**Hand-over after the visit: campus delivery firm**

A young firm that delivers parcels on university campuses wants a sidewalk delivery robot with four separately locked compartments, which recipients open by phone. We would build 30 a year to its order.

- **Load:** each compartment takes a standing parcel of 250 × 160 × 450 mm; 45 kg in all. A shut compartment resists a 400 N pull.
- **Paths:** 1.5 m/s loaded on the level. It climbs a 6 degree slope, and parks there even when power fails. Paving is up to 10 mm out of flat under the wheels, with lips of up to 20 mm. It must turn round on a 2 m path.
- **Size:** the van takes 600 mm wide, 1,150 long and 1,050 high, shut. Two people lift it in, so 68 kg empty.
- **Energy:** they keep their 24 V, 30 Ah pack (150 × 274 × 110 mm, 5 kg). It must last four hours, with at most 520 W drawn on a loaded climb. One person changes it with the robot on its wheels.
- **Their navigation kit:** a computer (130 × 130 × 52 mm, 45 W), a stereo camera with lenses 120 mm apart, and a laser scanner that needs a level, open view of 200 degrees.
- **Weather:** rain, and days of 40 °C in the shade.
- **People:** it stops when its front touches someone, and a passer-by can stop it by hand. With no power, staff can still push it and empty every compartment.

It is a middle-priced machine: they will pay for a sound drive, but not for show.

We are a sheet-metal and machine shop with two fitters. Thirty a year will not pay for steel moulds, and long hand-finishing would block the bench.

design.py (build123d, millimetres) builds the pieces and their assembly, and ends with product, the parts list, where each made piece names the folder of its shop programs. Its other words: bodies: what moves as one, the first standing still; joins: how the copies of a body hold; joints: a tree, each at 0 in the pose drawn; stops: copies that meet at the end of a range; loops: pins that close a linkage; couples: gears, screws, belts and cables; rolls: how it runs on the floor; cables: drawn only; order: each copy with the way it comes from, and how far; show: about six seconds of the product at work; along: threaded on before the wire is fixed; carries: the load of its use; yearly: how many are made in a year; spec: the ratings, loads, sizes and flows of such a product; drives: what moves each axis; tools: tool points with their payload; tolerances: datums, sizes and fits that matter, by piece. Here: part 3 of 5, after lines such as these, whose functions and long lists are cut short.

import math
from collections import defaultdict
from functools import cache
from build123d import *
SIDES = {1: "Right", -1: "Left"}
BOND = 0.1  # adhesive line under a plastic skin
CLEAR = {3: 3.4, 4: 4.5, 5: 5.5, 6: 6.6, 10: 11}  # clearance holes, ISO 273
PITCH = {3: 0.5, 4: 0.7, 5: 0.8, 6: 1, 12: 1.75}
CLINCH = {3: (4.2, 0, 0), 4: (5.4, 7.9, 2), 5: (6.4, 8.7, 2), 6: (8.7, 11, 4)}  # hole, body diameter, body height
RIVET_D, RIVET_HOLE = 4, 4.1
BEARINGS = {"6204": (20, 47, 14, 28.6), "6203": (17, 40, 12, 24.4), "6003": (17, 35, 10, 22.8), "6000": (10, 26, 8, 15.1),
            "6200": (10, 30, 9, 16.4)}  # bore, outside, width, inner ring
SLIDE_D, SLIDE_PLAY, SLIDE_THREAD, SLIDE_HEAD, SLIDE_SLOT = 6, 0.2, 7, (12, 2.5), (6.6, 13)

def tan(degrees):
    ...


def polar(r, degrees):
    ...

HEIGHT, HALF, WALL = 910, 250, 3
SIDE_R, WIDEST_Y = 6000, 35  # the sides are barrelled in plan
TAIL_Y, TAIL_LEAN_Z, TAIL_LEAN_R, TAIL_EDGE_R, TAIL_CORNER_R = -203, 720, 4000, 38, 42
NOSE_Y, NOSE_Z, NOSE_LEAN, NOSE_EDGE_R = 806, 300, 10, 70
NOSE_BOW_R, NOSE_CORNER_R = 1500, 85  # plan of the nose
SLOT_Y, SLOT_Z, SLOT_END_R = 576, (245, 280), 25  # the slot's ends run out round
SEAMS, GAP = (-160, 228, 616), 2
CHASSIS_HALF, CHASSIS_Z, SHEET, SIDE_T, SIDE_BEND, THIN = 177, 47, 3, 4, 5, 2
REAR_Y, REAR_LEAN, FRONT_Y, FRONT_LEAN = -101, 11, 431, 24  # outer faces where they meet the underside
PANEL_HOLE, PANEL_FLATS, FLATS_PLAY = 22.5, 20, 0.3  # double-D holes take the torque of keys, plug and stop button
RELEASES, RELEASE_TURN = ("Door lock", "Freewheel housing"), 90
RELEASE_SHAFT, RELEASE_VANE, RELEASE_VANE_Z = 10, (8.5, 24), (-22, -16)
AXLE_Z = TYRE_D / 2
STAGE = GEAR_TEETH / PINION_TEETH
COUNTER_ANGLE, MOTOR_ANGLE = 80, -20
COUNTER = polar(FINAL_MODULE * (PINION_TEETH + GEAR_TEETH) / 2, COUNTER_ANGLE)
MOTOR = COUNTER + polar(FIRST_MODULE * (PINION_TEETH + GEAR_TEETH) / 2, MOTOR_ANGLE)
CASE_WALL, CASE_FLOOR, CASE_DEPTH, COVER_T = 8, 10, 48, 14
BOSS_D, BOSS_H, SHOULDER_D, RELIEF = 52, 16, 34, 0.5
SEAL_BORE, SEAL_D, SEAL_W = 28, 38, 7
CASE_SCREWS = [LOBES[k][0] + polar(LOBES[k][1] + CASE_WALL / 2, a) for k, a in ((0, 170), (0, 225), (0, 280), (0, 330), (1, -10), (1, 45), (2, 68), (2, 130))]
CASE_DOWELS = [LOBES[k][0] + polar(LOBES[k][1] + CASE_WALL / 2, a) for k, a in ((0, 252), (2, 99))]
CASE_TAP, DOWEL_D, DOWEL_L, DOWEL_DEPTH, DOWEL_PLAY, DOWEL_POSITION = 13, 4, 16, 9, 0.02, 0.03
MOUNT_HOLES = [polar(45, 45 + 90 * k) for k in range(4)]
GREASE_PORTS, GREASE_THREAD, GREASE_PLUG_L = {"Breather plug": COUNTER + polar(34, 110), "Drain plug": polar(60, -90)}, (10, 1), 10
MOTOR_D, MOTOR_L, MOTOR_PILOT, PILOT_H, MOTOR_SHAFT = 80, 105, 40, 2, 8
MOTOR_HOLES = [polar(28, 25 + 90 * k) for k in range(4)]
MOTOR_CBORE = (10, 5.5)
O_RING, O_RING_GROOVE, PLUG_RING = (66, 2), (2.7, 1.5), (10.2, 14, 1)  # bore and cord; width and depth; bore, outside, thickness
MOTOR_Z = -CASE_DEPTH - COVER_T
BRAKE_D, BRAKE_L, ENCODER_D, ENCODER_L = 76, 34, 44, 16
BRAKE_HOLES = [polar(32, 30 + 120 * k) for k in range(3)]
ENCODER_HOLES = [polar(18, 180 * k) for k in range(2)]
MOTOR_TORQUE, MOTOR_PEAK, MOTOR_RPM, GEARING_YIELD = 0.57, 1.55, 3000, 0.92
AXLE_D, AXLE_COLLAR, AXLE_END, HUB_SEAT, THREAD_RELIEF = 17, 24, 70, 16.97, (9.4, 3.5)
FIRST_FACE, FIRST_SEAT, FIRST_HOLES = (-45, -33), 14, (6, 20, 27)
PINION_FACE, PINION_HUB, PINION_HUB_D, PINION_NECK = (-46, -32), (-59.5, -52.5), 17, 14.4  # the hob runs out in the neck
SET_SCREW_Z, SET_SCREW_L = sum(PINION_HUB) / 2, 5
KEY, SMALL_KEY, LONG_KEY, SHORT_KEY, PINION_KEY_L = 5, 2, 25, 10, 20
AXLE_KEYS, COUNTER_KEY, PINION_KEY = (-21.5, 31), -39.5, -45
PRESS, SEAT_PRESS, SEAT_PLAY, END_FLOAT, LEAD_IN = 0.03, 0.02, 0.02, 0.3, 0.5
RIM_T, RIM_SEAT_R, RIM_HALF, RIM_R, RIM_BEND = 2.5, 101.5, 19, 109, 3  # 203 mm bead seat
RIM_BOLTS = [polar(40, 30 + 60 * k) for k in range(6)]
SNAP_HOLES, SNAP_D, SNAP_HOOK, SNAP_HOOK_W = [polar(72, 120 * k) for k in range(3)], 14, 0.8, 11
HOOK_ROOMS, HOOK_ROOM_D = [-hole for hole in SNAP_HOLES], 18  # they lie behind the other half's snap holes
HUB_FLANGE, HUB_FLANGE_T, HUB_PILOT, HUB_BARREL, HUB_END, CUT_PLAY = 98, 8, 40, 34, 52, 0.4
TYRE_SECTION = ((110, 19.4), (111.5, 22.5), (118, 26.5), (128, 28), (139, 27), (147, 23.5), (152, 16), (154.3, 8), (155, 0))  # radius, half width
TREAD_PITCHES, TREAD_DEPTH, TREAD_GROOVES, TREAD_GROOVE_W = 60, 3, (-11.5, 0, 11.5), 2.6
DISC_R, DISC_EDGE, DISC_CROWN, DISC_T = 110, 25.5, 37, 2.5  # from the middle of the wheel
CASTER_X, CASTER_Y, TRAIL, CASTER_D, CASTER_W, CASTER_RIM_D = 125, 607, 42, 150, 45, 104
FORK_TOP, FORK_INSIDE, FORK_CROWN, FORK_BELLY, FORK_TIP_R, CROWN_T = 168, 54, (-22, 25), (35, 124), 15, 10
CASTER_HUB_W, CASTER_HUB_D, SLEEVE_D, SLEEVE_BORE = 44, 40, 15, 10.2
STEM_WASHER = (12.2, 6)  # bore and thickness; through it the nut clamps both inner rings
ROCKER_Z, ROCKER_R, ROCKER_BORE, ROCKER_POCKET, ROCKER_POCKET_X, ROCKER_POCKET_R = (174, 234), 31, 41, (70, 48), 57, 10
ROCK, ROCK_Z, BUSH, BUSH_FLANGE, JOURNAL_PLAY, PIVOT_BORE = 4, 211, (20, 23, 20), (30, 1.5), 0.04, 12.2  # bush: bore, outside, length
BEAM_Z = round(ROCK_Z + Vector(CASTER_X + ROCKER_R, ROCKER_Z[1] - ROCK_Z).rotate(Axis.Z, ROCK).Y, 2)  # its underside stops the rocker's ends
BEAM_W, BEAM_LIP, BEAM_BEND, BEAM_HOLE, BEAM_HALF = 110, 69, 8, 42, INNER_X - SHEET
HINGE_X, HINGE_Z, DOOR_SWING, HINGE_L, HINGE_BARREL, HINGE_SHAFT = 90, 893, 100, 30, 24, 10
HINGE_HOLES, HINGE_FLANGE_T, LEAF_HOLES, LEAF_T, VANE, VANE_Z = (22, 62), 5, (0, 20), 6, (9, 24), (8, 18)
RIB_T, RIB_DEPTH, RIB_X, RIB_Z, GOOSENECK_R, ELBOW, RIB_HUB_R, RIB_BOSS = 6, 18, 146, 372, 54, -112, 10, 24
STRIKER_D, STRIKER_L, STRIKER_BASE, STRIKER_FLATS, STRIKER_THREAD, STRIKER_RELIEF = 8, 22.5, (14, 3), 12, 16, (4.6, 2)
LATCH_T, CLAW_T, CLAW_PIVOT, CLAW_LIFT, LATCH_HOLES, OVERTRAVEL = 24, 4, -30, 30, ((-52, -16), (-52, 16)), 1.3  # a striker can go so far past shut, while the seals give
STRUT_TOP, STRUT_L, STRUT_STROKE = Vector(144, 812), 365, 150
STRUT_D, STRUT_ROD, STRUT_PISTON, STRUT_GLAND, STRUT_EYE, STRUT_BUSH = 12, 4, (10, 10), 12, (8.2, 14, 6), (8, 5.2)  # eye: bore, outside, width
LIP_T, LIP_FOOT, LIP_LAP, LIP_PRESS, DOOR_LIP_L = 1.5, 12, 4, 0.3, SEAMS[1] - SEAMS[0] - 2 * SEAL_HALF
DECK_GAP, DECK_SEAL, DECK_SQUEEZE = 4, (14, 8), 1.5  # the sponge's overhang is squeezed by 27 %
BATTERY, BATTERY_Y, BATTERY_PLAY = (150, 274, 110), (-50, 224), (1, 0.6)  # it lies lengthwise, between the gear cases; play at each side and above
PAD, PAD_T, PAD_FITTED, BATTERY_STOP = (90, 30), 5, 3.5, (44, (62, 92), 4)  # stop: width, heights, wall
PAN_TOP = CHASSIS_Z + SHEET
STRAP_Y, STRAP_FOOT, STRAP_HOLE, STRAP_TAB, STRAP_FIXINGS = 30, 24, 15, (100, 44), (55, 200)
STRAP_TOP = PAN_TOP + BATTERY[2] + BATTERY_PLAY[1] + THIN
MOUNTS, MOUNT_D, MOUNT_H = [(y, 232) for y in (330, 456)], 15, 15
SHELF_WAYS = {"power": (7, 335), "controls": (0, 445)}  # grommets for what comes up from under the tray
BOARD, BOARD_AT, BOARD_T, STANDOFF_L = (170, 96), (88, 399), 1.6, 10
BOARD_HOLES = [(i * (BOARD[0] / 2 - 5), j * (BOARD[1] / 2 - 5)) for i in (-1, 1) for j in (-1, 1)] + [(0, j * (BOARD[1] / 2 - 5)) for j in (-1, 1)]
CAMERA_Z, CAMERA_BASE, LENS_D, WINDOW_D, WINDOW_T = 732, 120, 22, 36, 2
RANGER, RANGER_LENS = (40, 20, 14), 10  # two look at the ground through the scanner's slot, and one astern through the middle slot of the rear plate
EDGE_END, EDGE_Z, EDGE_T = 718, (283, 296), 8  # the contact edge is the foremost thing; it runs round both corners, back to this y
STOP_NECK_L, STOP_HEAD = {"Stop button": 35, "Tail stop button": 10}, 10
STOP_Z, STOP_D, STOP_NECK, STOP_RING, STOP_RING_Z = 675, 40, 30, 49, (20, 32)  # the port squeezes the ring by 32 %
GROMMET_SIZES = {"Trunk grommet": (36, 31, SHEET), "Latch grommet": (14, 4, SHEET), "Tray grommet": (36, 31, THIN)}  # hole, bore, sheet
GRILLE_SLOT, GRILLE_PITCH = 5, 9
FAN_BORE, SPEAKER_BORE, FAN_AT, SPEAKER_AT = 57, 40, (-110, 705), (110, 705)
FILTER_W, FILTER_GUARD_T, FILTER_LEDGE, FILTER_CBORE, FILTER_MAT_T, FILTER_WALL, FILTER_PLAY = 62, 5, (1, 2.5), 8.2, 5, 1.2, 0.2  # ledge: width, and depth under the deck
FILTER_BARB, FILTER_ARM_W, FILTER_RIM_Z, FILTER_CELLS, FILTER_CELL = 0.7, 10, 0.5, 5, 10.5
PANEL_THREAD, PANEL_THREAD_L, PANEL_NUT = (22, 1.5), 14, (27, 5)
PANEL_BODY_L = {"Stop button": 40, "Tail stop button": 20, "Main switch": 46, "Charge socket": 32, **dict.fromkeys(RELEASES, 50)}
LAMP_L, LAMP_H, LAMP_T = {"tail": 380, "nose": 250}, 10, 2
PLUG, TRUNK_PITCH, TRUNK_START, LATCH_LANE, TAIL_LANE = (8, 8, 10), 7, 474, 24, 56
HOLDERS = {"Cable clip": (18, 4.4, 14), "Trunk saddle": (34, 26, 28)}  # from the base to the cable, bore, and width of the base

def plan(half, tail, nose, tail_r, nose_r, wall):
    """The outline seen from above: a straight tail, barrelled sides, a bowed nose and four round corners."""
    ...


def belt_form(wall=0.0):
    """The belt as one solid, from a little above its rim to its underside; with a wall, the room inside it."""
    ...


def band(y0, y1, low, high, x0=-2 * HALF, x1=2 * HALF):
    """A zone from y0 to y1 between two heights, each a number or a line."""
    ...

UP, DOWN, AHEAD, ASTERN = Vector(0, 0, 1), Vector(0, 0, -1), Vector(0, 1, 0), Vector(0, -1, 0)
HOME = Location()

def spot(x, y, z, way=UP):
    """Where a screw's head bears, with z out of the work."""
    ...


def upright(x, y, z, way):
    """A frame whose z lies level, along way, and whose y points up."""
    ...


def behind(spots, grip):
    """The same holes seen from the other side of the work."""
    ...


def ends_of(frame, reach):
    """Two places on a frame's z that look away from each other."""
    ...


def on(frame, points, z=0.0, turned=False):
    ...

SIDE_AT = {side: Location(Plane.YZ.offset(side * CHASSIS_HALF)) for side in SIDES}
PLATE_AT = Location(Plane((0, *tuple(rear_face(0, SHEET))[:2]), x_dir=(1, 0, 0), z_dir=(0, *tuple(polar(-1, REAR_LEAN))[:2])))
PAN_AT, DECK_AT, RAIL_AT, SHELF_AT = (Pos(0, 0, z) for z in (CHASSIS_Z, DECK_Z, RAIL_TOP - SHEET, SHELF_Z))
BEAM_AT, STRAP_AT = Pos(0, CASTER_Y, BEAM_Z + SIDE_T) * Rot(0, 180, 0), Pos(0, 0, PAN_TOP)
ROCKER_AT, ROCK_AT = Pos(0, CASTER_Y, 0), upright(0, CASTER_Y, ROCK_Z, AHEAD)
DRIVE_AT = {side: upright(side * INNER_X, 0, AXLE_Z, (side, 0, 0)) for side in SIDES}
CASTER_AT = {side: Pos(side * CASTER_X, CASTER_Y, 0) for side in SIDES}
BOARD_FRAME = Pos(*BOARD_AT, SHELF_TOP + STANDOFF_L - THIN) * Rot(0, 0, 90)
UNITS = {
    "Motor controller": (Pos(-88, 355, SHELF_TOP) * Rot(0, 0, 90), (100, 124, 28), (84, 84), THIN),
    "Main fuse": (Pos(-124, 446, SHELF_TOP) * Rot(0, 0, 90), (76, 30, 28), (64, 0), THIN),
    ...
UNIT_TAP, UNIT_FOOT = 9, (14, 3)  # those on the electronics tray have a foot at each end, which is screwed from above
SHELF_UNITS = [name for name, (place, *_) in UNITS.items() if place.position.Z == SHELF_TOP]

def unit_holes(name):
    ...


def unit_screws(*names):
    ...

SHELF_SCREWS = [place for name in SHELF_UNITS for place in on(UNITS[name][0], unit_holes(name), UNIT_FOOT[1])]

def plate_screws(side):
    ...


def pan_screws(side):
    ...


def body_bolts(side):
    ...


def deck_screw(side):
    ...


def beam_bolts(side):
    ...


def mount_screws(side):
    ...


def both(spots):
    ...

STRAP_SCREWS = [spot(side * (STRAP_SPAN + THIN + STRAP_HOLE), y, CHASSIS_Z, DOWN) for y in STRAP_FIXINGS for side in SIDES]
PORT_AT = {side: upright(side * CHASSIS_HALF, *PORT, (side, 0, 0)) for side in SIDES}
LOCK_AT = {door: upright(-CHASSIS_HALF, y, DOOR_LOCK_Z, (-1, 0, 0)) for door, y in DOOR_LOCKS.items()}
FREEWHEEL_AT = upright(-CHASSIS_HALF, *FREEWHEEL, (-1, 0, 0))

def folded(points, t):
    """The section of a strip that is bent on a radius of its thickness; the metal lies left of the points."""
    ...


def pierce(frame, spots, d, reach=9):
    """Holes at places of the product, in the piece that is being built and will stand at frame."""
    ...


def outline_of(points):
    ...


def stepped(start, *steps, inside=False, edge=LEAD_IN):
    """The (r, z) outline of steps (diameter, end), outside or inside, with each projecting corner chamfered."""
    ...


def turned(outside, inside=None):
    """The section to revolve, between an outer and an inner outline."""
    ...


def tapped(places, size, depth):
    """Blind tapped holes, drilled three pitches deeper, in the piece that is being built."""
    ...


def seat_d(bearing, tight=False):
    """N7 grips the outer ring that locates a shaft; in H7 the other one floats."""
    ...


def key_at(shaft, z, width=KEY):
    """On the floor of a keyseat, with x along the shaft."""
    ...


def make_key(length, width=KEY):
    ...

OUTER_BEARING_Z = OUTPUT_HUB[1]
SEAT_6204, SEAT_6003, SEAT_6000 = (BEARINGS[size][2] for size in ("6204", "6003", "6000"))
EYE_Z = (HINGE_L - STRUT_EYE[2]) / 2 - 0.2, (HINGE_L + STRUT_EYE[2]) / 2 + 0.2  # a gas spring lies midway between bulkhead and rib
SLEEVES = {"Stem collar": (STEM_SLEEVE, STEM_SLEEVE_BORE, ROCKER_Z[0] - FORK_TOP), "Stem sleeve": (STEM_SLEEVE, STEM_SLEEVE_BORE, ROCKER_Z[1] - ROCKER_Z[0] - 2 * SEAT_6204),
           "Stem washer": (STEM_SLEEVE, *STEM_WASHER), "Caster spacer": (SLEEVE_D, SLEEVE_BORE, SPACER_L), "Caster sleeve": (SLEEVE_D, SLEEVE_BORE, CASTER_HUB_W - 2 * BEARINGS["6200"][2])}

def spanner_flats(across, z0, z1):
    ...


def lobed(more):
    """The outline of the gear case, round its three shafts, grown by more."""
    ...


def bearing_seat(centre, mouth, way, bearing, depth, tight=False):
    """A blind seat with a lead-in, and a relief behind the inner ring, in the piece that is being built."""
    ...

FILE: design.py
@cache
def make_gear_cover():
    # Slides over the inner bearings and carries the motor; sealant closes its joint, and an O-ring runs round the motor's pilot and screws
    # Both meshes are greased as they go in, and 350 g of semi-fluid gear grease (NLGI 00) is filled through the breather's port
    with BuildPart() as cover:
        extrude(Pos(0, 0, -CASE_DEPTH) * lobed(CASE_WALL), COVER_T, dir=DOWN)
        bearing_seat(Vector(), -CASE_DEPTH, -1, "6003", SEAT_6003 + END_FLOAT)
        bearing_seat(COUNTER, -CASE_DEPTH, -1, "6000", SEAT_6000 + END_FLOAT)
        with Locations((MOTOR.X, MOTOR.Y, -CASE_DEPTH)):
            Hole(MOTOR_PILOT / 2)
            with Locations(*MOTOR_HOLES):
                CounterBoreHole(CLEAR[5] / 2, MOTOR_CBORE[0] / 2, MOTOR_CBORE[1])
        for points, d in ((CASE_SCREWS, CLEAR[4]), (CASE_DOWELS, DOWEL_D + DOWEL_PLAY), (GREASE_PORTS.values(), GREASE_THREAD[0])):
            pierce(Location(), on(Location(), points, -CASE_DEPTH), d, COVER_T)
        with BuildSketch(Plane.XY.offset(MOTOR_Z)), Locations(MOTOR):
            Circle(O_RING[0] / 2 + O_RING_GROOVE[0])
            Circle(O_RING[0] / 2, mode=Mode.SUBTRACT)
        extrude(amount=O_RING_GROOVE[1], mode=Mode.SUBTRACT)
    return cover.part


RIM_INSIDE = [(HUB_PILOT / 2, 0), (RIM_SEAT_R, 0), (RIM_SEAT_R, RIM_HALF), (RIM_R, RIM_HALF)]


@cache
def make_rim_half():
    """Two of them, back to back on the hub, clamp the tyre's beads."""
    with BuildPart() as rim:
        revolve(Plane.XZ * folded(RIM_INSIDE, RIM_T))
        pierce(Location(), on(Location(), RIM_BOLTS), CLEAR[6])
        pierce(Location(), on(Location(), SNAP_HOLES), SNAP_D)
        pierce(Location(), on(Location(), HOOK_ROOMS), HOOK_ROOM_D)
    return rim.part


@cache
def make_hub_disc():
    """A plain dome; three split posts snap into the rim, and their ramps let go when it is prised off."""
    r, bore, split = SNAP_D / 2, SNAP_D / 2 - 1.8, 3
    dome = lambda drop: [(0, DISC_CROWN - drop), (DISC_R * 0.7, DISC_CROWN - drop - (DISC_CROWN - DISC_EDGE) * 0.49), (DISC_R, DISC_EDGE - drop)]
    top = DISC_CROWN - DISC_T / 2 - (DISC_CROWN - DISC_EDGE) * (SNAP_HOLES[0].X / DISC_R) ** 2
    post = [(bore, -5.5), (r - 1, -5.5), (r + SNAP_HOOK, -1.6), (r + SNAP_HOOK, -1.1), (r - 0.25, -0.05), (r - 0.25, RIM_T + 0.1), (r + 1.2, RIM_T + 0.1),
            (r + 1.2, RIM_T + 1.5), (r, RIM_T + 3), (r, top), (bore, top)]
    with BuildPart() as disc:
        with BuildSketch(Plane.XZ):
            with BuildLine():
                ThreePointArc(*dome(0))
                ThreePointArc(*dome(DISC_T))
                for k in (0, 2):
                    Line(dome(0)[k], dome(DISC_T)[k])
            make_face()
        revolve()
        with BuildPart(mode=Mode.PRIVATE) as snap:
            revolve(Plane.XZ * outline_of(post))
            Box(split, 2 * SNAP_D, 2 * (top - 5), mode=Mode.SUBTRACT)
            with GridLocations(0, SNAP_HOOK_W + 4, 1, 2):  # the hooks end where the halves can't draw them in
                Box(2 * SNAP_D, 4, 6, align=(Align.CENTER, Align.CENTER, Align.MAX), mode=Mode.SUBTRACT)
        with PolarLocations(SNAP_HOLES[0].X, len(SNAP_HOLES)):
            add(snap.part)
    return disc.part


# ======== Standard parts
HEADS = {"ISO7380": {3: (5.7, 1.65, 2), 4: (7.6, 2.2, 2.5), 5: (9.5, 2.75, 3), 6: (10.5, 3.3, 4), 10: (17.5, 5.5, 6)},  # diameter, height, key
         "ISO4762": {3: (5.5, 3, 2.5), 4: (7, 4, 3), 5: (8.5, 5, 4), 6: (10, 6, 5)}}
LOCKNUTS = {4: (7, 3.2, 5), 5: (8, 4.7, 6.2), 6: (10, 5.2, 7), 10: (16, 8.4, 11.4), 12: (18, 10.8, 14.4)}  # across flats, height of the hexagon, height
WASHERS = {5: (5.3, 10, 1), 10: (10.5, 20, 2), 12: (13, 24, 2.5)}  # bore, outside, thickness


def hexagon(across, z0, z1, mode=Mode.ADD):
    extrude(outline_of([polar(across / math.sqrt(3), 60 * k) + UP * z0 for k in range(6)]), z1 - z0, dir=UP, mode=mode)


def shank(d, length):
    return [(0.38 * d, -length), (d / 2, 0.12 * d - length), (d / 2, 0)]


@cache
def make_ring(*points):
    """Anything that is only a closed (r, z) outline turned about z."""
    with BuildPart() as ring:
        revolve(Plane.XZ * outline_of(points))
    return ring.part


def make_tube(bore, outside, z0, z1):
    return make_ring((bore / 2, z0), (outside / 2, z0), (outside / 2, z1), (bore / 2, z1))


@cache
def make_screw(standard, d, length):
    across, high, key = HEADS[standard][d]
    r = across / 2
    head = [(r, 0), (r, 0.15 * high), (0.9 * r, 0.4 * high), (0.68 * r, 0.75 * high),
            (0.6 * key, high)] if standard == "ISO7380" else [(r, 0), (r, 0.9 * high), (0.9 * r, high)]
    with BuildPart() as screw:
        revolve(turned(shank(d, length) + head))
        hexagon(key, 0.4 * high, high, Mode.SUBTRACT)
    return screw.part


@cache
def make_hexagon_bolt(d, length):
    with BuildPart() as bolt:
        revolve(turned(shank(d, length)))
        hexagon(LOCKNUTS[d][0], 0, {10: 6.4, 12: 7.5}[d])
    return bolt.part


@cache
def make_shoulder_screw(grip):
    """Its shoulder ends on z = -grip, and holds the head clear of the slotted sheet."""
    r, top = SLIDE_HEAD[0] / 2, SLIDE_PLAY + SLIDE_HEAD[1]
    with BuildPart() as screw:
        revolve(turned([*((x, z - grip) for x, z in shank(5, SLIDE_THREAD)), (SLIDE_D / 2, -grip), (SLIDE_D / 2, SLIDE_PLAY), (r, SLIDE_PLAY), (r, top)]))
        hexagon(3, SLIDE_PLAY, top, Mode.SUBTRACT)
    return screw.part


@cache
def make_grease_plug(name):
    with BuildPart() as plug:
        revolve(turned([*shank(GREASE_THREAD[0], GREASE_PLUG_L), (7, 0), (7, 3)]))
        if name == "Breather plug":
            hexagon(11, 3, 10)
        else:
            hexagon(5, -2, 3, Mode.SUBTRACT)
    return plug.part


def make_flanged_bush():
    bore, outside, length = BUSH
    return make_ring((bore / 2, -length), (outside / 2 - LEAD_IN, -length), (outside / 2, 1 - length), (outside / 2, 0), (BUSH_FLANGE[0] / 2, 0),
                     (BUSH_FLANGE[0] / 2, BUSH_FLANGE[1]), (bore / 2, BUSH_FLANGE[1]))


@cache
def make_set_screw(d, length):
    with BuildPart() as screw:
        revolve(turned(shank(d, length)))
        hexagon(d / 2, -0.4 * length, 0, Mode.SUBTRACT)
    return screw.part


@cache
def make_locknut(d):
    across, flats, high = LOCKNUTS[d]
    with BuildPart() as nut:
        hexagon(across, 0, flats)
        revolve(turned([(0.47 * across, flats), (0.4 * across, high)]))
        Hole(d / 2)
    return nut.part


EYE_GRIP = EYE_Z[1] + WASHERS[5][2]


def make_washer(d):
    bore, outside, t = WASHERS[d]
    return make_tube(bore, outside, 0, t)


def make_clinch_nut(d):
    hole, body, high = CLINCH[d]
    return make_ring((d / 2, -0.9), (hole / 2, -0.9), (hole / 2, 0), (body / 2, 0), (body / 2, high), (d / 2, high))


def make_rivet(grip):
    head = [(3.5, 0), (2.8, 1.3), (1.6, 2.1), (0, 2.4)]
    return make_ring(*((r, -grip - z) for r, z in head[::-1]), (RIVET_D / 2, -grip), (RIVET_D / 2, 0), *head)


def make_dowel():
    return make_ring((0, 0), *stepped(0, (DOWEL_D, DOWEL_L), edge=0.4), (0, DOWEL_L))


def ball_track(bearing, play):
    *_, width, ring = BEARINGS[bearing]
    return [(ring / 2 + play + rise, z) for rise, z in ((0, 0), (0, width / 2 - 1), (0.8, width / 2 - 0.8), (0.8, width / 2 + 0.8), (0, width / 2 + 1), (0, width))]


def make_inner_ring(bearing):
    bore, _, width, _ = BEARINGS[bearing]
    return make_ring((bore / 2, 0), *ball_track(bearing, 0), (bore / 2, width))


def make_outer_ring(bearing):
    _, outside, width, _ = BEARINGS[bearing]
    return make_ring(*stepped(0, (outside, width), edge=0.3), *ball_track(bearing, 0.2)[::-1])


def make_lip_seal():
    r, lip = SEAL_D / 2, SEAL_BORE / 2
    return make_ring((r - 0.4, 0), (r, 0.4), (r, SEAL_W), (lip + 0.6, SEAL_W), (lip + 0.6, 3), (lip, 1.6), (lip, 1), (lip + 0.8, 0.4), (lip + 2, 0.4), (lip + 2, 5),
                     (r - 1.6, 5), (r - 1.6, 0))


def make_o_ring():
    with BuildPart() as ring:
        Torus(sum(O_RING) / 2, O_RING[1] / 2)
    return ring.part


def make_grommet(name):
    hole, bore, t = GROMMET_SIZES[name]
    r = hole / 2
    return make_ring((bore / 2, -2), (r, -2), (r + 1.2, 0), (r, 0), (r, t), (r + 2, t), (r + 1, t + 2), (bore / 2, t + 2))


# ======== Bought units
ACROSS = Vector(1, 0, 0)

def on_top(name, **points):
    return {key: spot(x, y, UNITS[name][1][2]) for key, (x, y) in points.items()}


# The keyed plugs of each unit, in its own frame.
PLUGS = {
    "Battery": {key: spot(45, -BATTERY[1] / 2, z, ASTERN) for key, z in {"plus": 92, "minus": 72, "return": 52, "charge": 32}.items()},
    "Main fuse": on_top("Main fuse", feed=(-16, 0), out=(16, 0), tap=(0, 0)),
    "Control fuse": on_top("Control fuse", feed=(-9, 0), out=(9, 0)),
    "Contactor": on_top("Contactor", feed=(16, -10), out=(-16, 10), coil=(0, -14)),
    "Motor controller": on_top("Motor controller", plus=(28, 10), minus=(28, -30), drive=(0, -54), right_motor=(-28, -30), right_encoder=(-28, -50), left_motor=(-28, 20),
                               left_encoder=(-28, -6), inhibit=(-14, -54)),
    "Converter": {key: spot(42, y, z, ACROSS) for key, y, z in (("feed", -10, 20), ("computer", 8, 13))},
    "Inertial unit": on_top("Inertial unit", data=(0, 0)),
    **dict.fromkeys(("Ground sensor", "Rear sensor"), {"data": spot(RANGER[0] / 2, 0, RANGER[2] / 2, ACROSS)}),
    "Scanner": {"data": spot(TRUNK_PITCH, -30, 40, ASTERN)},
    "Fan": {"feed": spot(30, 0, 12, ACROSS)},
    "Speaker": {"feed": spot(-28, 0, 12, -ACROSS)},
    "Computer": {**{key: spot(-65, y, 33 + j * TRUNK_PITCH, -ACROSS) for key, y, j in (("rear", -50, -1), ("board", -30, 0), ("scanner", -10, 1), ("left", 12, 1), ("right", 34, 1))},
                 "feed": spot(-45, -65, 13, ASTERN), "inertial": spot(-2, -65, 40, ASTERN),
                 "camera": spot(0, 65, 26, AHEAD), "router": spot(-40, 65, 26, AHEAD), **on_top("Computer", fan=(-46, -20), speaker=(-46, 10))},
    "Router": {"data": spot(20, 42, 14, AHEAD), "antenna": spot(-20, 42, 14, AHEAD)},
    "Camera": {"data": spot(-62, -15, 15, ASTERN)},
    "Antenna": {"data": spot(20, 42, 8, AHEAD)},
    "Motor": {"feed": spot(0, MOTOR_D / 2 - 1, -MOTOR_L + 22, AHEAD)},
    "Brake": {"feed": spot(0, BRAKE_D / 2 - 1, -BRAKE_L / 2, AHEAD), "pull": spot(-14, BRAKE_D / 2 - 6, -BRAKE_L / 2, AHEAD)},
    "Encoder": {"data": spot(0, ENCODER_D / 2 - 1, -ENCODER_L / 2, AHEAD)},
    "Latch": {key: spot(LATCH_HOLES[0][0] - 10, y, 0, -ACROSS) for key, y in (("feed", 0), ("pull", 14))},
    "Door lock": {"pull": spot(0, 0, -PANEL_BODY_L["Door lock"], DOWN)},
    "Freewheel housing": {key: spot(0, y, -PANEL_BODY_L["Freewheel housing"], DOWN) for key, y in (("pull", -4.5), ("switch", 4.5))},
    "Stop button": {"loop": spot(0, 0, -PANEL_BODY_L["Stop button"], DOWN)},
    "Tail stop button": {"loop": spot(0, 0, -PANEL_BODY_L["Tail stop button"], DOWN)},
    "Main switch": {key: spot(0, y, -PANEL_BODY_L["Main switch"], DOWN) for key, y in (("feed", -4.5), ("out", 4.5))},
    "Charge socket": {key: spot(0, y, -PANEL_BODY_L["Charge socket"], DOWN) for key, y in (("charge", -4.5), ("inhibit", 4.5))},
    "tail": {"feed": spot(0, 0, PLUG[1] / 2, ASTERN), "stop": spot(20, 0, PLUG[1] / 2, ASTERN)},
    "nose": {"feed": spot(70, 0, LAMP_T, UP)},
}


def plugs(name):
    with Locations(*PLUGS[name].values()):
        Box(*PLUG, align=(Align.CENTER, Align.CENTER, Align.MIN))


def female(places, size, depth, pitch=None):
    """The list of a bought unit's tapped holes."""
    return [{"male": False, "d": size, "pitch": pitch or PITCH[size], "from": tuple(place.position),
             "to": tuple((place * Pos(0, 0, -depth)).position)} for place in places]


def male(size, pitch, start, length):
    """The list of a thread that runs down z."""
    return [{"male": True, "d": size, "pitch": pitch, "from": (0, 0, start), "to": (0, 0, start - length)}]


def unit_taps(name):
    return on(Location(), unit_holes(name), 0, True)


@cache
def make_unit(name):
    length, width, high = UNITS[name][1]
    with BuildPart() as unit:
        with BuildSketch():
            RectangleRounded(length, width, 4)
            if name == "Fan":
                Circle(FAN_BORE / 2 - 1, mode=Mode.SUBTRACT)
                Circle(12)
                with PolarLocations(FAN_BORE / 4 + 5, 7, 10):
                    Rectangle(FAN_BORE / 2 - 9, 1.5, rotation=15)
        extrude(amount=high)
        if name == "Fan":  # finger guard
            with BuildSketch(Plane.XY.offset(high)), GridLocations(0, GRILLE_PITCH, 1, 5):
                Rectangle(length - 4, 1.5)
            extrude(amount=1.5)
        if name == "Scanner":
            revolve(turned([(25, high), (23, high + SLOT_Z[1] - SLOT_Z[0] - 3)]))
        if name == "Camera":
            with GridLocations(CAMERA_BASE, 0, 2, 1):
                Cylinder(LENS_D / 2, 10, align=(Align.CENTER, Align.CENTER, Align.MAX))
        if name.endswith("sensor"):  # its window
            with Locations((0, 0, high)):
                Cylinder(RANGER_LENS / 2, 1, mode=Mode.SUBTRACT)
        if name in SHELF_UNITS:
            with Locations((0, 0, UNIT_FOOT[1])), GridLocations(length - UNIT_FOOT[0], 0, 2, 1):
                Box(UNIT_FOOT[0], width, high, align=(Align.CENTER, Align.CENTER, Align.MIN), mode=Mode.SUBTRACT)
        if name == "Speaker":
            revolve(turned([(SPEAKER_BORE / 2, 0), (6, 9)]), mode=Mode.SUBTRACT)
        if name in ("Computer", "Motor controller", "Converter"):  # cooling fins
            with Locations((0, 0, high)), GridLocations(0, 5, 1, int(width / 22) * 2 - 2):
                Box(length / 2, 2.5, 10, mode=Mode.SUBTRACT)
        plugs(name)
        if name in ("Fan", *SHELF_UNITS):
            pierce(Location(), unit_taps(name), CLEAR[4], high)
        else:
            tapped(unit_taps(name), 4, UNIT_TAP)
    return unit.part


@cache
def make_filter_guard():
    # The fan's four screws hold it under the deck's grille; the mat lies on its cross
    ledge, depth = FILTER_LEDGE
    with BuildPart() as guard:
        for width, z0, z1 in ((FILTER_W - 2 * ledge, 0, depth), (FILTER_W, depth, FILTER_GUARD_T)):
            with BuildSketch(Plane.XY.offset(z0)):
                Rectangle(width, width)
                Circle(FAN_BORE / 2, mode=Mode.SUBTRACT)
            extrude(amount=z1 - z0)
        with BuildSketch(Plane.XY.offset(depth)), PolarLocations(0, 2, 0, 180):
            Rectangle(FILTER_W, FILTER_WALL)
        extrude(amount=FILTER_GUARD_T - depth)
        with Locations(*((x, y, FILTER_GUARD_T) for x, y in unit_holes("Fan"))):
            CounterBoreHole(CLEAR[4] / 2, FILTER_CBORE / 2, FILTER_GUARD_T - depth)
    return guard.part


@cache
def make_filter_mat():
    with BuildPart() as mat:
        Box(FILTER_W, FILTER_W, FILTER_MAT_T, align=(Align.CENTER, Align.CENTER, Align.MIN))
    return mat.part


@cache
def make_filter_cover():
    # Two arms snap over the guard's ledge. It is pulled off with the mat by hand, and comes out through the scanner's slot
    half, floor = FILTER_W / 2 + FILTER_PLAY, FILTER_GUARD_T + FILTER_MAT_T
    tip = FILTER_RIM_Z + 2 * FILTER_BARB
    with BuildPart() as cover:
        with BuildSketch(Plane.XY.offset(FILTER_RIM_Z)):
            RectangleRounded(2 * (half + FILTER_WALL), 2 * (half + FILTER_WALL), FILTER_WALL)
            Rectangle(2 * half, 2 * half, mode=Mode.SUBTRACT)
            with GridLocations(2 * half, FILTER_ARM_W + 1, 2, 2):
                Rectangle(3 * FILTER_WALL, 1, mode=Mode.SUBTRACT)
        extrude(amount=floor - FILTER_RIM_Z)
        with BuildSketch(Plane.XY.offset(floor)):
            RectangleRounded(2 * (half + FILTER_WALL), 2 * (half + FILTER_WALL), FILTER_WALL)
            with GridLocations(FILTER_CELL + FILTER_WALL, FILTER_CELL + FILTER_WALL, FILTER_CELLS, FILTER_CELLS):
                Rectangle(FILTER_CELL, FILTER_CELL, mode=Mode.SUBTRACT)
        extrude(amount=FILTER_WALL)
        for side in SIDES:
            barb = outline_of([(side * half, FILTER_RIM_Z), (side * (half - FILTER_BARB), tip), (side * half, tip + FILTER_BARB)])
            extrude(Plane.XZ * barb, FILTER_ARM_W / 2, both=True)
    return cover.part


@cache
def make_battery():
    with BuildPart() as battery:
        with BuildSketch():
            RectangleRounded(*BATTERY[:2], 6)
        extrude(amount=BATTERY[2])
        plugs("Battery")
    return battery.part


MOUNT_TAPS = [Pos(0, 0, MOUNT_H), Rot(180, 0, 0)]


@cache
def make_rubber_mount():
    with BuildPart() as mount:
        Cylinder(MOUNT_D / 2, MOUNT_H, align=(Align.CENTER, Align.CENTER, Align.MIN))
        with Locations(*MOUNT_TAPS):
            Hole(2, 5.5)
    return mount.part


@cache
def make_panel_device(name):
    """Goes through a 22.5 mm panel hole from outside, and is held by a nut; two flats keep it from turning."""
    r = PANEL_THREAD[0] / 2
    neck = STOP_NECK_L.get(name)
    front = [(STOP_NECK / 2, 0), (STOP_NECK / 2, neck), (STOP_D / 2, neck + 1), (STOP_D / 2, neck + 6),
             (STOP_D / 2 - 5, neck + STOP_HEAD)] if neck else [(13, 0), (13, 1.2), (12.2, 2)]
    with BuildPart() as device:
        revolve(turned([(r - 0.8, -PANEL_BODY_L[name]), (r - 0.8, -PANEL_THREAD_L), (r, -PANEL_THREAD_L), (r, 0), *front]))
        spanner_flats(PANEL_FLATS, -PANEL_BODY_L[name], 0)
        if name == "Charge socket":
            Cylinder(r - 2.5, 28, mode=Mode.SUBTRACT)
        if name == "Main switch":
            Box(2, 9, 20, mode=Mode.SUBTRACT)
        if name in RELEASES:
            Cylinder(RELEASE_SHAFT / 2 + 0.03, -2 * RELEASE_VANE_Z[0] + 5, mode=Mode.SUBTRACT)
            sector(RELEASE_VANE[0] + 0.3, RELEASE_TURN / 2, RELEASE_TURN + RELEASE_VANE[1], RELEASE_VANE_Z[0] - 0.1, RELEASE_VANE_Z[1] + 0.1, Mode.SUBTRACT)
        plugs(name)
    return device.part


@cache
def make_lock_barrel():
    """A quarter turn of the key winds in two pull cables; the vane ends it both ways."""
    with BuildPart() as barrel:
        revolve(turned(stepped(RELEASE_VANE_Z[0] - 2, (RELEASE_SHAFT, 2), edge=0.3)))
        sector(RELEASE_VANE[0], 0, RELEASE_VANE[1], *RELEASE_VANE_Z)
        Box(2, 7, 20, mode=Mode.SUBTRACT)
    return barrel.part


@cache
def make_panel_nut():
    with BuildPart() as nut:
        hexagon(PANEL_NUT[0], 0, PANEL_NUT[1])
        Hole(PANEL_THREAD[0] / 2)
    return nut.part


@cache
def make_lamp_tape(end):
    with BuildPart() as tape:
        Box(LAMP_L[end], LAMP_H, LAMP_T, align=(Align.CENTER, Align.CENTER, Align.MIN))
        plugs(end)
    return tape.part


MOTOR_TAPS = {5: on(Location(), MOTOR_HOLES), 4: on(Location(), BRAKE_HOLES, -MOTOR_L, True)}
BRAKE_TAPS = on(Location(), ENCODER_HOLES, -BRAKE_L, True)
ROTOR = (44, (-MOTOR_L + 20, -20))  # diameter and ends of its magnets


def spinning_room(d, z0, z1):
    """The room for a disc or rotor and the shaft through it, in the unit that is being built."""
    with Locations((0, 0, (z0 + z1) / 2)):
        Cylinder(d / 2 + 0.5, z1 - z0 + 0.2, mode=Mode.SUBTRACT)
        Cylinder(MOTOR_SHAFT / 2 + 0.03, 2 * MOTOR_L, mode=Mode.SUBTRACT)


@cache
def make_motor():
    with BuildPart() as motor:
        revolve(turned(stepped(-MOTOR_L, (MOTOR_D, 0), (MOTOR_PILOT - 0.04, PILOT_H))))
        plugs("Motor")
        spinning_room(ROTOR[0], *ROTOR[1])
        for size, places in MOTOR_TAPS.items():
            tapped(places, size, UNIT_TAP)
    return motor.part


@cache
def make_motor_rotor():
    end = PINION_FACE[1] - MOTOR_Z
    with BuildPart() as rotor:
        revolve(turned(stepped(3 - MOTOR_L - BRAKE_L - ENCODER_L, (MOTOR_SHAFT, ROTOR[1][0]), (ROTOR[0], ROTOR[1][1]), (MOTOR_SHAFT, end))))
        with Locations(key_at(MOTOR_SHAFT, PINION_KEY - MOTOR_Z, SMALL_KEY)):
            add(make_key(PINION_KEY_L, SMALL_KEY), mode=Mode.SUBTRACT)
    return rotor.part


BRAKE_DISC, CODE_DISC = (54, -14, -6), (28, -10, -4)


@cache
def make_brake():
    """Both give 362 N at the tyres: three times what parks the loaded robot on 6 degrees, and too little to lift its casters. A pull cable frees each."""
    with BuildPart() as brake:
        revolve(turned(stepped(-BRAKE_L, (BRAKE_D, 0))))
        plugs("Brake")
        spinning_room(*BRAKE_DISC)
        pierce(Location(), on(Location(), BRAKE_HOLES), CLEAR[4], BRAKE_L)
        tapped(BRAKE_TAPS, 3, 6)
    return brake.part


@cache
def make_encoder():
    with BuildPart() as encoder:
        revolve(turned(stepped(-ENCODER_L, (ENCODER_D, 0))))
        plugs("Encoder")
        spinning_room(*CODE_DISC)
        pierce(Location(), on(Location(), ENCODER_HOLES), CLEAR[3], ENCODER_L)
    return encoder.part


@cache
def make_tyre():
    """Foam-filled, with four staggered rows of blocks; the rim squeezes its beads."""
    bead, ribs = [(RIM_SEAT_R - 0.3, RIM_HALF - RIM_BEND), (RIM_SEAT_R + RIM_BEND, RIM_HALF + 0.4)], [-30, *TREAD_GROOVES, 30]
    flank = [*((r, -z) for r, z in TYRE_SECTION[:-1]), *TYRE_SECTION[::-1]]
    with BuildPart() as tyre:
        with BuildSketch(Plane.XZ):
            with BuildLine():
                Spline(*flank)
                Polyline(flank[-1], *bead[::-1], *((r, -z) for r, z in bead), flank[0])
            make_face()
            with Locations(*((AXLE_Z, z) for z in TREAD_GROOVES)):
                Rectangle(2 * TREAD_DEPTH + 1, TREAD_GROOVE_W, mode=Mode.SUBTRACT)
        revolve()
        sipes = []
        for row, (z0, z1) in enumerate(zip(ribs, ribs[1:])):
            slope = math.copysign(32, z0) * (row in (0, 3))
            r, length = (AXLE_Z - 4, z1 - z0 + 0.8) if slope else (AXLE_Z, z1 - z0 - 1.2)
            sipe = Pos(r, 0, (z0 + z1) / 2) * Rot(0, -slope, 0) * Pos(-TREAD_DEPTH, -TREAD_GROOVE_W / 2, -length / 2) * Solid.make_box(9, TREAD_GROOVE_W, length)
            sipes += [Rot(0, 0, (k + 0.25 + row % 2 / 2) * 360 / TREAD_PITCHES) * sipe for k in range(TREAD_PITCHES)]
        add(sipes, mode=Mode.SUBTRACT)
    return tyre.part


def make_caster_rim():
    half, seat, d, width = CASTER_HUB_W / 2, CASTER_RIM_D / 2, seat_d("6200", True), BEARINGS["6200"][2]
    side = [(d / 2 - 2, half - width), (d / 2, half - width), (d / 2, half), (CASTER_HUB_D / 2, half), (CASTER_HUB_D / 2 + 2, 4), (seat - 7, 4), (seat - 5, half - 3), (seat, half - 3)]
    return make_ring(*side, *((r, -z) for r, z in side[::-1]))


@cache
def make_caster_tyre():
    with BuildPart() as tyre:
        with BuildSketch(Plane.XZ) as section:
            with Locations((CASTER_RIM_D / 2, 0)):
                Rectangle((CASTER_D - CASTER_RIM_D) / 2, CASTER_W, align=(Align.MIN, Align.CENTER))
            fillet(section.vertices().group_by(Axis.X)[-1], 17)
        revolve()
    return tyre.part


def sector(r, middle, angle, z0, z1, mode=Mode.ADD):
    arc = Edge.make_three_point_arc(*(polar(r, middle + k * angle / 2) for k in (-1, 0, 1)))
    extrude(Pos(0, 0, z0) * Face(Wire([arc, Edge.make_line(arc @ 1, (0, 0)), Edge.make_line((0, 0), arc @ 0)])), z1 - z0, dir=UP, mode=mode)


@cache
def make_hinge_housing():
    """Its flange lies on z = 0 and hangs down from the pivot."""
    with BuildPart() as housing:
        with BuildSketch():
            SlotCenterPoint((0, -HINGE_HOLES[1] / 2), (0, 0), HINGE_BARREL - 4)
            with Locations(*((0, -drop) for drop in HINGE_HOLES)):
                Circle(CLEAR[5] / 2, mode=Mode.SUBTRACT)
        extrude(amount=HINGE_FLANGE_T)
        Cylinder(HINGE_BARREL / 2, HINGE_L - LEAF_T - 0.5, align=(Align.CENTER, Align.CENTER, Align.MIN))
        with Locations((0, 0, 1.5)):
            Cylinder(HINGE_SHAFT / 2 + 0.02, HINGE_L, align=(Align.CENTER, Align.CENTER, Align.MIN), mode=Mode.SUBTRACT)
        sector(VANE[0] + 0.3, -90, DOOR_SWING + VANE[1] + 4, VANE_Z[0] - 0.1, VANE_Z[1] + 0.1, Mode.SUBTRACT)
    return housing.part


LEAF_TAPS = [Pos(r, 0, HINGE_L) for r in LEAF_HOLES]


@cache
def make_hinge_leaf():
    """Leaf and vane lie on x; the vane catches the door if its gas spring is taken off."""
    with BuildPart() as leaf:
        revolve(turned(stepped(2, (HINGE_SHAFT, HINGE_L), edge=0.3)))
        sector(VANE[0], 0, VANE[1], *VANE_Z)
        with BuildSketch(Plane.XY.offset(HINGE_L)):
            SlotCenterPoint((LEAF_HOLES[1] / 2, 0), (0, 0), RIB_DEPTH)
        extrude(amount=-LEAF_T)
        tapped(LEAF_TAPS, 6, LEAF_T + 2)
    return leaf.part


@cache
def make_latch_body():
    """The striker lies on z; x points out of the robot."""
    back, mouth = LATCH_HOLES[0][0] - 10, STRIKER_D / 2 + OVERTRAVEL
    with BuildPart() as body:
        with BuildSketch():
            with Locations((back / 2 + 1, 0)):
                RectangleRounded(2 - back, 56, 4)
            Polygon((-mouth, -mouth), (3, -mouth - 2), (3, mouth + 3), (-mouth, mouth), align=None, mode=Mode.SUBTRACT)
            with Locations(*LATCH_HOLES):
                Circle(CLEAR[5] / 2, mode=Mode.SUBTRACT)
        extrude(amount=LATCH_T / 2, both=True)
        with BuildSketch():
            with Locations((CLAW_PIVOT - 8, -8)):
                Rectangle(60, 60, align=Align.MIN)
            with Locations((CLAW_PIVOT, 0)):
                Circle(2.47, mode=Mode.SUBTRACT)
        extrude(amount=CLAW_T / 2 + 0.1, both=True, mode=Mode.SUBTRACT)
        plugs("Latch")
    return body.part


@cache
def make_latch_claw():
    """A hand shuts the door with about 35 N: the striker lifts the claw by its 50 degree nose, and a spring drops the square hook behind it."""
    r = STRIKER_D / 2 + 0.3
    with BuildPart() as claw:
        with BuildSketch():
            Polygon((CLAW_PIVOT, -4), (-12, r + 0.5), (r, r + 0.5), (r, -4), (r + 1, -4), (16, (15 - r) * tan(50) - 4), (16, 12), (-14, 12),
                    (CLAW_PIVOT, 5), align=None)
            with Locations((CLAW_PIVOT, 0)):
                Circle(6)
                Circle(2.5, mode=Mode.SUBTRACT)
        extrude(amount=CLAW_T / 2, both=True)
    return claw.part


STRUT_TUBE_END = STRUT_STROKE + 18 - STRUT_L


def strut_eye():
    return Rot(90, 0, 0) * make_tube(*STRUT_EYE[:2], -STRUT_EYE[2] / 2, STRUT_EYE[2] / 2)


@cache
def make_strut_tube():
    """It hangs down from its eye."""
    gland = STRUT_TUBE_END + STRUT_GLAND
    room = [(STRUT_ROD / 2 + 0.03, STRUT_TUBE_END), (STRUT_ROD / 2 + 0.03, gland), (STRUT_PISTON[0] / 2 + 0.03, gland),
            (STRUT_PISTON[0] / 2 + 0.03, gland + STRUT_STROKE + STRUT_PISTON[1])]
    with BuildPart() as tube:
        revolve(turned(stepped(STRUT_TUBE_END, (STRUT_D, -16), (STRUT_ROD, -6))))
        revolve(turned(room), mode=Mode.SUBTRACT)
        add(strut_eye())
    return tube.part


@cache
def make_strut_rod():
    """It stands on its eye; its piston meets the tube's gland when the door is open."""
    piston = STRUT_L + STRUT_TUBE_END + STRUT_GLAND
    with BuildPart() as rod:
        revolve(turned(stepped(6, (STRUT_ROD, piston), (STRUT_PISTON[0], piston + STRUT_PISTON[1]))))
        add(strut_eye())
    return rod.part


def lip_section(gap):
    # One rubber strip seals the sills and the roof: across it, and out of the robot. Free, its lip stands 2 proud; it is drawn bent back by the door or cap
    return [(-LIP_FOOT, 0), (-LIP_FOOT, -LIP_T), (1, -LIP_T), (gap + LIP_LAP, LIP_PRESS - 1), (gap + LIP_LAP, LIP_PRESS), (gap, 0)]


@cache
def make_sill_strip(*section):
    """Follows the inside of a sill, which lies on x = 0, from one seam's seal to the next."""
    centre, angle = Axis((WALL - SIDE_R, 0, 0), UP), math.degrees(DOOR_LIP_L / SIDE_R)
    with BuildPart() as strip:
        revolve((Plane.XZ * outline_of(section)).rotate(centre, -angle / 2), centre, angle)
    return strip.part


def make_sill_lip():
    return make_sill_strip(*(point[::-1] for point in lip_section(GAP)))


def make_deck_seal():
    # Stuck on the deck's edge and squeezed against sill and belt, it shuts the wheel wells off from the compartments
    (width, high), x = DECK_SEAL, DECK_SQUEEZE
    return make_sill_strip((x - width, 0), (x, 0), (x, high), (x - width, high))


@cache
def make_roof_lip(length, gap):
    """Stuck under an edge of the roof, which lies on x = 0, from one seam's seal to the next."""
    with BuildPart() as lip:
        extrude(Plane.XZ * outline_of(lip_section(gap)), length / 2, both=True)
    return lip.part


@cache
def make_contact_edge():
    # Stuck on the belt's nose and round both its corners; a touch of 20 N closes it
    (low, high), sections = EDGE_Z, []
    for z, out in ((low, EDGE_T - 3), (low + 3, EDGE_T), (high - 3, EDGE_T), (high, EDGE_T - 3)):
        sections.append(Pos(0, 0, z) * plan(HALF + out, TAIL_Y - out, NOSE_Y + out, TAIL_CORNER_R + out, NOSE_CORNER_R + out, -out))
    with BuildPart() as edge:
        add(Solid.make_loft(sections, ruled=True))
        add(band(EDGE_END, NOSE_Y + 2 * EDGE_T, 0, HEIGHT), mode=Mode.INTERSECT)
        add(belt_form(-BOND), mode=Mode.SUBTRACT)
    return edge.part


@cache
def make_holder(name):
    """Stuck on by its base; the cable runs along y through its open ring."""
    high, bore, base = HOLDERS[name]
    with BuildPart() as holder:
        with BuildSketch(Plane.XZ):
            Rectangle(3, high, align=(Align.CENTER, Align.MIN))
            with Locations((0, high)):
                Circle(bore / 2 + 1.5)
                Circle(bore / 2, mode=Mode.SUBTRACT)
                Rectangle(2, bore, align=(Align.CENTER, Align.MIN), mode=Mode.SUBTRACT)
        extrude(amount=3, both=True)
        Box(base, base, 2, align=(Align.CENTER, Align.CENTER, Align.MIN))
    return holder.part


# ======== Assembly: each call places copies, and returns the steps that bring them in
# Screws into metal get medium threadlocker unless they have a locknut; the edges of all cut sheet are deburred.
PLACES, BODIES, JOINS, STOPS, LOOPS, COUPLES, JOINTS, DRIVES = defaultdict(list), {"chassis": []}, [], [], [], [], [], []


def last(piece):
    return f"{piece}-{len(PLACES[piece])}"


def rounded(vector):
    return tuple(round(v, 4) + 0 for v in Vector(vector))


def fit(piece, *places, way=None, travel=70, body="chassis", to=(), by="press", **words):
    """Each copy comes from way, or else along its own z, and is joined to the latest copy of the pieces named."""
    ways = defaultdict(list)
    for place in places:
        PLACES[piece].append(place)
        BODIES.setdefault(body, []).append(last(piece))
        JOINS.extend([last(piece), last(other), by] for other in ([to] if isinstance(to, str) else to))
        ways[rounded(Plane(place).z_dir if way is None else way)].append(last(piece))
    return [{"put": copies, "from": way, "travel": travel, **words} for way, copies in ways.items()]


def together(fixed, moving):
    return [{**fixed[0], "put": fixed[0]["put"] + moving[0]["put"]}]


def group(name, steps, way, travel, **words):
    return [{"group": name, "steps": steps}, {"put": ["@" + name], "from": rounded(way), "travel": travel, **words}]


def hinge(name, parent, frame, **words):
    JOINTS.append({"name": name, "type": "hinge", "on": parent, "moves": name, "at": rounded(frame.position), "axis": rounded(Plane(frame).z_dir), **words})


def bearing(size, place, way, inner_body, outer_body="chassis", housing=(), shaft=()):
    """Pressed into the housing or onto the shaft, where one is named."""
    return together(fit(f"Bearing {size} outer ring", place, way=way, body=outer_body, to=housing), fit(f"Bearing {size} inner ring", place, body=inner_body, to=shaft))


def clinch(size, spots, grip, sheet):
    return fit(f"Clinch nut M{size}", *behind(spots, grip), travel=12, to=sheet)


def unit(name):
    return fit(name, UNITS[name][0], travel=110) + fit("Button screw M4x10", *unit_screws(name), travel=20)


def from_bay(piece, screws, draw, **words):
    """Screws that are brought in through a door's opening."""
    out = lambda screw: [rounded(Plane(screw).z_dir * draw), (math.copysign(HALF, screw.position.X), 0, 0)]
    return [step for screw in screws for step in fit(piece, screw, path=out(screw), **words)]


def panel_nut(place, sheet):
    return fit("Panel nut", *behind([place], sheet), travel=62)


def drive_module(side):
    """Motor, brake and encoder on a two-stage spur gear case."""
    name, frame, out = SIDES[side].lower(), DRIVE_AT[side], ACROSS * side
    wheel, shaft, rotor = f"{name} wheel", f"{name} countershaft", f"{name} rotor"
    axle, counter, motor = frame * Rot(0, 0, COUNTER_ANGLE), frame * Pos(COUNTER) * Rot(0, 0, COUNTER_ANGLE), frame * Pos(MOTOR) * Pos(0, 0, MOTOR_Z)
    spindle, pinion = motor * Rot(0, 0, MOTOR_ANGLE), frame * Pos(MOTOR) * Rot(0, 0, MOTOR_ANGLE)
    brake = motor * Pos(0, 0, -MOTOR_L)
    encoder = brake * Pos(0, 0, -BRAKE_L)
    steps = fit("Gear case", frame) + bearing("6203", frame * Pos(0, 0, OUTER_BEARING_Z), -out, wheel, housing="Gear case")
    steps += fit("Lip seal", frame * Pos(0, 0, BOSS_H - SEAL_W), to="Gear case") + fit("Dowel", *on(frame, CASE_DOWELS, DOWEL_L / 2 - CASE_DEPTH, True), to="Gear case")
    geared = fit("Axle", axle, body=wheel, to="Bearing 6203 inner ring") + fit("Key 5x25", axle * key_at(AXLE_D, AXLE_KEYS[0]), body=wheel)
    geared += fit("Output gear", axle, travel=120, body=wheel) + bearing("6003", frame * Pos(0, 0, -CASE_DEPTH - SEAT_6003), -out, wheel, shaft="Axle")
    mate = fit("Countershaft", counter, body=shaft) + fit("Key 5x10", counter * key_at(FIRST_SEAT, COUNTER_KEY), body=shaft)
    mate += fit("First gear", counter, way=-out, body=shaft, to="Countershaft")
    for z, way in ((-CASE_FLOOR, out), (-CASE_DEPTH - SEAT_6000, -out)):
        mate += bearing("6000", counter * Pos(0, 0, z), way, shaft, shaft="Countershaft")
    steps += group(f"{name} gears", geared + group(shaft, mate, Plane(axle).x_dir, 60), -out, 140)  # both shafts go in together, in mesh
    driver = together(fit("Motor", motor), fit("Motor rotor", spindle, body=rotor))
    driver += fit("Key 2x20", pinion * key_at(MOTOR_SHAFT, PINION_KEY, SMALL_KEY), travel=20, body=rotor) + fit("Motor pinion", pinion, body=rotor)
    driver += fit("Set screw M4x5", pinion * spot(0, MOTOR_SHAFT / 2 + SET_SCREW_L, SET_SCREW_Z, AHEAD), body=rotor)
    driver += together(fit("Brake", brake, way=-out), fit("Brake disc", brake, body=rotor, to="Motor rotor"))
    driver += fit("Cap screw M4x40", *on(brake, BRAKE_HOLES, -BRAKE_L, True))
    driver += together(fit("Encoder", encoder, way=-out), fit("Code disc", encoder, body=rotor, to="Motor rotor"))
    driver += fit("Cap screw M3x20", *on(encoder, ENCODER_HOLES, -ENCODER_L, True))
    cover = fit("Gear cover", frame) + fit("O-ring", motor * Pos(0, 0, O_RING_GROOVE[1] - O_RING[1] / 2), way=-out)
    cover += group(f"{name} motor", driver, -out, 70) + fit("Cap screw M5x16", *on(motor, MOTOR_HOLES, COVER_T - MOTOR_CBORE[1]))
    steps += group(f"{name} cover", cover, -out, 70) + fit("Cap screw M4x25", *on(frame, CASE_SCREWS, MOTOR_Z, True), travel=40)
    for plug, port in GREASE_PORTS.items():
        steps += fit("Sealing ring", *on(frame, [port], MOTOR_Z, True), travel=30) + fit(plug, *on(frame, [port], MOTOR_Z - PLUG_RING[2], True), travel=30)
    for body, place in ((wheel, frame), (shaft, counter), (rotor, motor)):
        hinge(body, "chassis", spot(*place.position, -ACROSS))
    COUPLES.extend([{"follows": shaft, "drive": wheel, "ratio": -STAGE, "between": [last("Countershaft"), last("Output gear")]},
                    {"follows": rotor, "drive": shaft, "ratio": -STAGE, "between": [last("Motor pinion"), last("First gear")]}])
    gain = STAGE ** 2 * GEARING_YIELD
    DRIVES.append({"joint": wheel, "by": [last("Motor"), last("Motor rotor")], "rated": round(MOTOR_TORQUE * gain, 1), "peak": round(MOTOR_PEAK * gain),
                   "speed": round(MOTOR_RPM * 6 / STAGE ** 2), "brake": True})
    return group(f"{name} drive", steps, -out, 120)


def chassis_side(side):
    piece = f"{SIDES[side]} chassis side"
    steps = fit(piece, SIDE_AT[side]) + clinch(5, plate_screws(side) + pan_screws(side), SHEET + SIDE_T, piece)
    steps += clinch(6, body_bolts(side), 2 * SHEET + SIDE_T, piece) + clinch(6, deck_screw(side), SHEET + SIDE_T, piece)
    steps += drive_module(side) + fit("Cap screw M6x14", *on(DRIVE_AT[side], MOUNT_HOLES, SIDE_T))
    steps += fit("Charge socket" if side > 0 else "Main switch", PORT_AT[side], travel=80) + panel_nut(PORT_AT[side], SIDE_T)
    return group(piece.lower(), steps, ACROSS * side, 320)

def caster(side):
    """The steps that build a fork into one end of the rocker."""
    name, frame = SIDES[side].lower(), CASTER_AT[side]
    swivel, wheel = f"{name} swivel", f"{name} caster"
    axle = frame * upright(0, -TRAIL, CASTER_D / 2, ACROSS)
    high, along = lambda z: frame * Pos(0, 0, z), lambda z: axle * Pos(0, 0, z)
    steps = bearing("6204", high(ROCKER_Z[0]), DOWN, swivel, "rocker", "Rocker") + fit("Stem sleeve", high(ROCKER_Z[0] + SEAT_6204), body=swivel)
    steps += bearing("6204", high(ROCKER_Z[1] - SEAT_6204), UP, swivel, "rocker")
    roller = together(fit("Caster rim", axle, body=wheel), fit("Caster tyre", axle, body=wheel))
    roller += bearing("6200", along(-CASTER_HUB_W / 2), -ACROSS, swivel, wheel, "Caster rim")
    roller += fit("Caster sleeve", along(-SLEEVES["Caster sleeve"][2] / 2), body=swivel)
    roller += bearing("6200", along(CASTER_HUB_W / 2 - BEARINGS["6200"][2]), ACROSS, swivel, wheel, "Caster rim")
    fork = fit("Fork crown", high(FORK_TOP - CROWN_T), body=swivel)
    for x in (FORK_INSIDE / 2, -FORK_INSIDE / 2 - SIDE_T):
        fork += fit("Fork leg", frame * upright(x, 0, 0, ACROSS), way=ACROSS * math.copysign(1, x), body=swivel, to="Fork crown", by="weld")
    fork += fit("Caster stem", frame, way=DOWN, travel=110, body=swivel) + fit("Stem collar", high(FORK_TOP), travel=110, body=swivel)
    steps += group(f"{name} fork", fork, DOWN, 110) + fit("Stem washer", high(ROCKER_Z[1]), body=swivel)
    nut, leg = ROCKER_Z[1] + STEM_WASHER[1], FORK_INSIDE / 2 + SIDE_T
    steps += fit("Locknut M12", high(nut), body=swivel)
    roller += fit("Caster spacer", *ends_of(axle, CASTER_HUB_W / 2), body=swivel)
    steps += group(f"{name} caster wheel", roller, DOWN, 110)
    steps += fit("Washer M10", *ends_of(axle, leg), body=swivel)
    steps += fit("Hexagon bolt M10x80", ends_of(axle, leg + WASHERS[10][2])[1], travel=90, body=swivel) + fit("Locknut M10", along(leg + WASHERS[10][2]), body=swivel)
    hinge(swivel, "rocker", high(ROCKER_Z[0]))
    hinge(wheel, swivel, axle * Rot(0, 180, 0))
    return steps


def rocker():
    """One bolt clamps both collars between the beam's lips; the rocker's bushes turn on them."""
    hinge("rocker", "chassis", ROCK_AT, range=[-ROCK, ROCK], holds_by="load")
    steps = fit("Rocker", ROCKER_AT, body="rocker") + fit("Flanged bush", *ends_of(ROCK_AT, ROCKER_R), body="rocker", to="Rocker")
    steps += caster(1) + caster(-1) + fit("Pivot collar", *ends_of(ROCK_AT, 0))
    STOPS.extend({"joint": "rocker", "at": at, "between": [last("Rocker"), last("Caster beam")]} for at in (-ROCK, ROCK))
    head, nut = ends_of(ROCK_AT, BEAM_W / 2 + WASHERS[12][2])
    steps = group("rocker", steps, DOWN, 100) + fit("Washer M12", *ends_of(ROCK_AT, BEAM_W / 2), travel=20)
    return steps + fit("Hexagon bolt M12x140", head, travel=150) + fit("Locknut M12", nut, travel=30)


def caster_beam():
    steps = fit("Caster beam", BEAM_AT)
    for side in SIDES:
        steps += fit("Beam end", Location(Plane.YZ.offset(side * (BEAM_HALF + SHEET / 2) - SHEET / 2)), way=ACROSS * side, to="Caster beam", by="weld")
    return group("caster beam", steps, -ACROSS, 70)


def chassis_fixing(side):
    """What holds the caster beam and the electronics tray to one side."""
    steps = fit("Button screw M10x20", *beam_bolts(side))
    for nut in behind(beam_bolts(side), SIDE_T + SHEET):
        steps += fit("Locknut M10", nut, path=[(-side * 40, 0, 0), (0, 0, math.copysign(90, nut.position.Z - BEAM_Z))])
    return steps + fit("Button screw M4x8", *mount_screws(side))


def electronics_tray():
    """It stays in the chassis. Board, controller, contactor and fuses are screwed from above, straight under the front hatches, and come out through them."""
    steps = fit("Electronics tray", SHELF_AT) + fit("Standoff", *on(BOARD_FRAME, BOARD_HOLES, -STANDOFF_L), way=DOWN, to="Electronics tray")
    steps += clinch(4, SHELF_SCREWS, UNIT_FOOT[1] + THIN, "Electronics tray")
    steps += fit("Rubber mount", *(screw * Pos(0, 0, -SIDE_T - MOUNT_H) for screw in both(mount_screws)))
    steps += fit("Button screw M4x6", *behind(both(mount_screws), SIDE_T + MOUNT_H + THIN))
    steps += fit("Tray grommet", *on(SHELF_AT, SHELF_WAYS.values()), to="Electronics tray", by="snap")
    steps += fit("Interface board", BOARD_FRAME) + fit("Button screw M3x6", *on(BOARD_FRAME, BOARD_HOLES, BOARD_T))
    for name in SHELF_UNITS:
        steps += fit(name, UNITS[name][0], travel=110)
    return group("electronics tray", steps + fit("Button screw M4x8", *SHELF_SCREWS), -ACROSS, 70)


def belly_pan():
    pad = upright(0, BATTERY_Y[1] + PAD_FITTED, STRAP_TOP - STRAP_TAB[1] + PAD[1] / 2 + 2, ASTERN)
    strap = fit("Battery strap", STRAP_AT) + clinch(5, STRAP_SCREWS, SHEET + THIN, "Battery strap") + fit("Battery pad", pad, travel=220, to="Battery strap", by="glue")
    steps = fit("Belly pan", PAN_AT) + group("battery strap", strap, UP, 130) + fit("Button screw M5x8", *STRAP_SCREWS)
    return group("belly pan", steps, DOWN, 300, path=[(0, 0, -10), (0, -round(290 * tan(FRONT_LEAN)), -290)]) + fit("Button screw M5x10", *both(pan_screws))


def key_lock(housing, barrel, body, place):
    steps = together(fit(housing, place, travel=80), fit(barrel, place, body=body)) + panel_nut(place, SIDE_T)
    hinge(body, "chassis", place, range=[0, RELEASE_TURN], holds_by=[last(housing), last(barrel)])
    STOPS.extend({"joint": body, "at": at, "between": [last(housing), last(barrel)]} for at in (0, RELEASE_TURN))
    return steps


def releases():
    """A door's key pulls up its two claws, with 0.5 N m. The freewheel key frees both brakes and opens the stop loop; it comes out only with the brakes on."""
    steps = [step for door, place in LOCK_AT.items() for step in key_lock("Door lock", "Lock barrel", f"{door_name(*door)} lock", place)]
    return steps + key_lock("Freewheel housing", "Freewheel barrel", "freewheel lock", FREEWHEEL_AT)


def battery_and_rear_plate():
    """The battery is charged in place. To change it, the rear plate comes off after its four screws, and it is unplugged and slid out astern."""
    low, high = zip(*(plate_screws(side) for side in SIDES))
    out = Plane(PLATE_AT).z_dir
    plate = fit("Rear plate", PLATE_AT) + group("splash shield", fit("Splash shield", PLATE_AT, to="Rear plate", by="glue") + unit("Rear sensor"), -out, 70)
    plate += fit("Battery stop", HOME, way=-out, to="Rear plate", by="glue")
    steps = fit("Battery", Pos(0, sum(BATTERY_Y) / 2, PAN_TOP), way=ASTERN, travel=450) + group("rear plate", plate, out, 160, path=[rounded(out * 5), (0, 0, -8), (0, -160, 0)])
    return steps + fit("Button screw M5x10", *low) + fit("Black screw M5x10", *high)
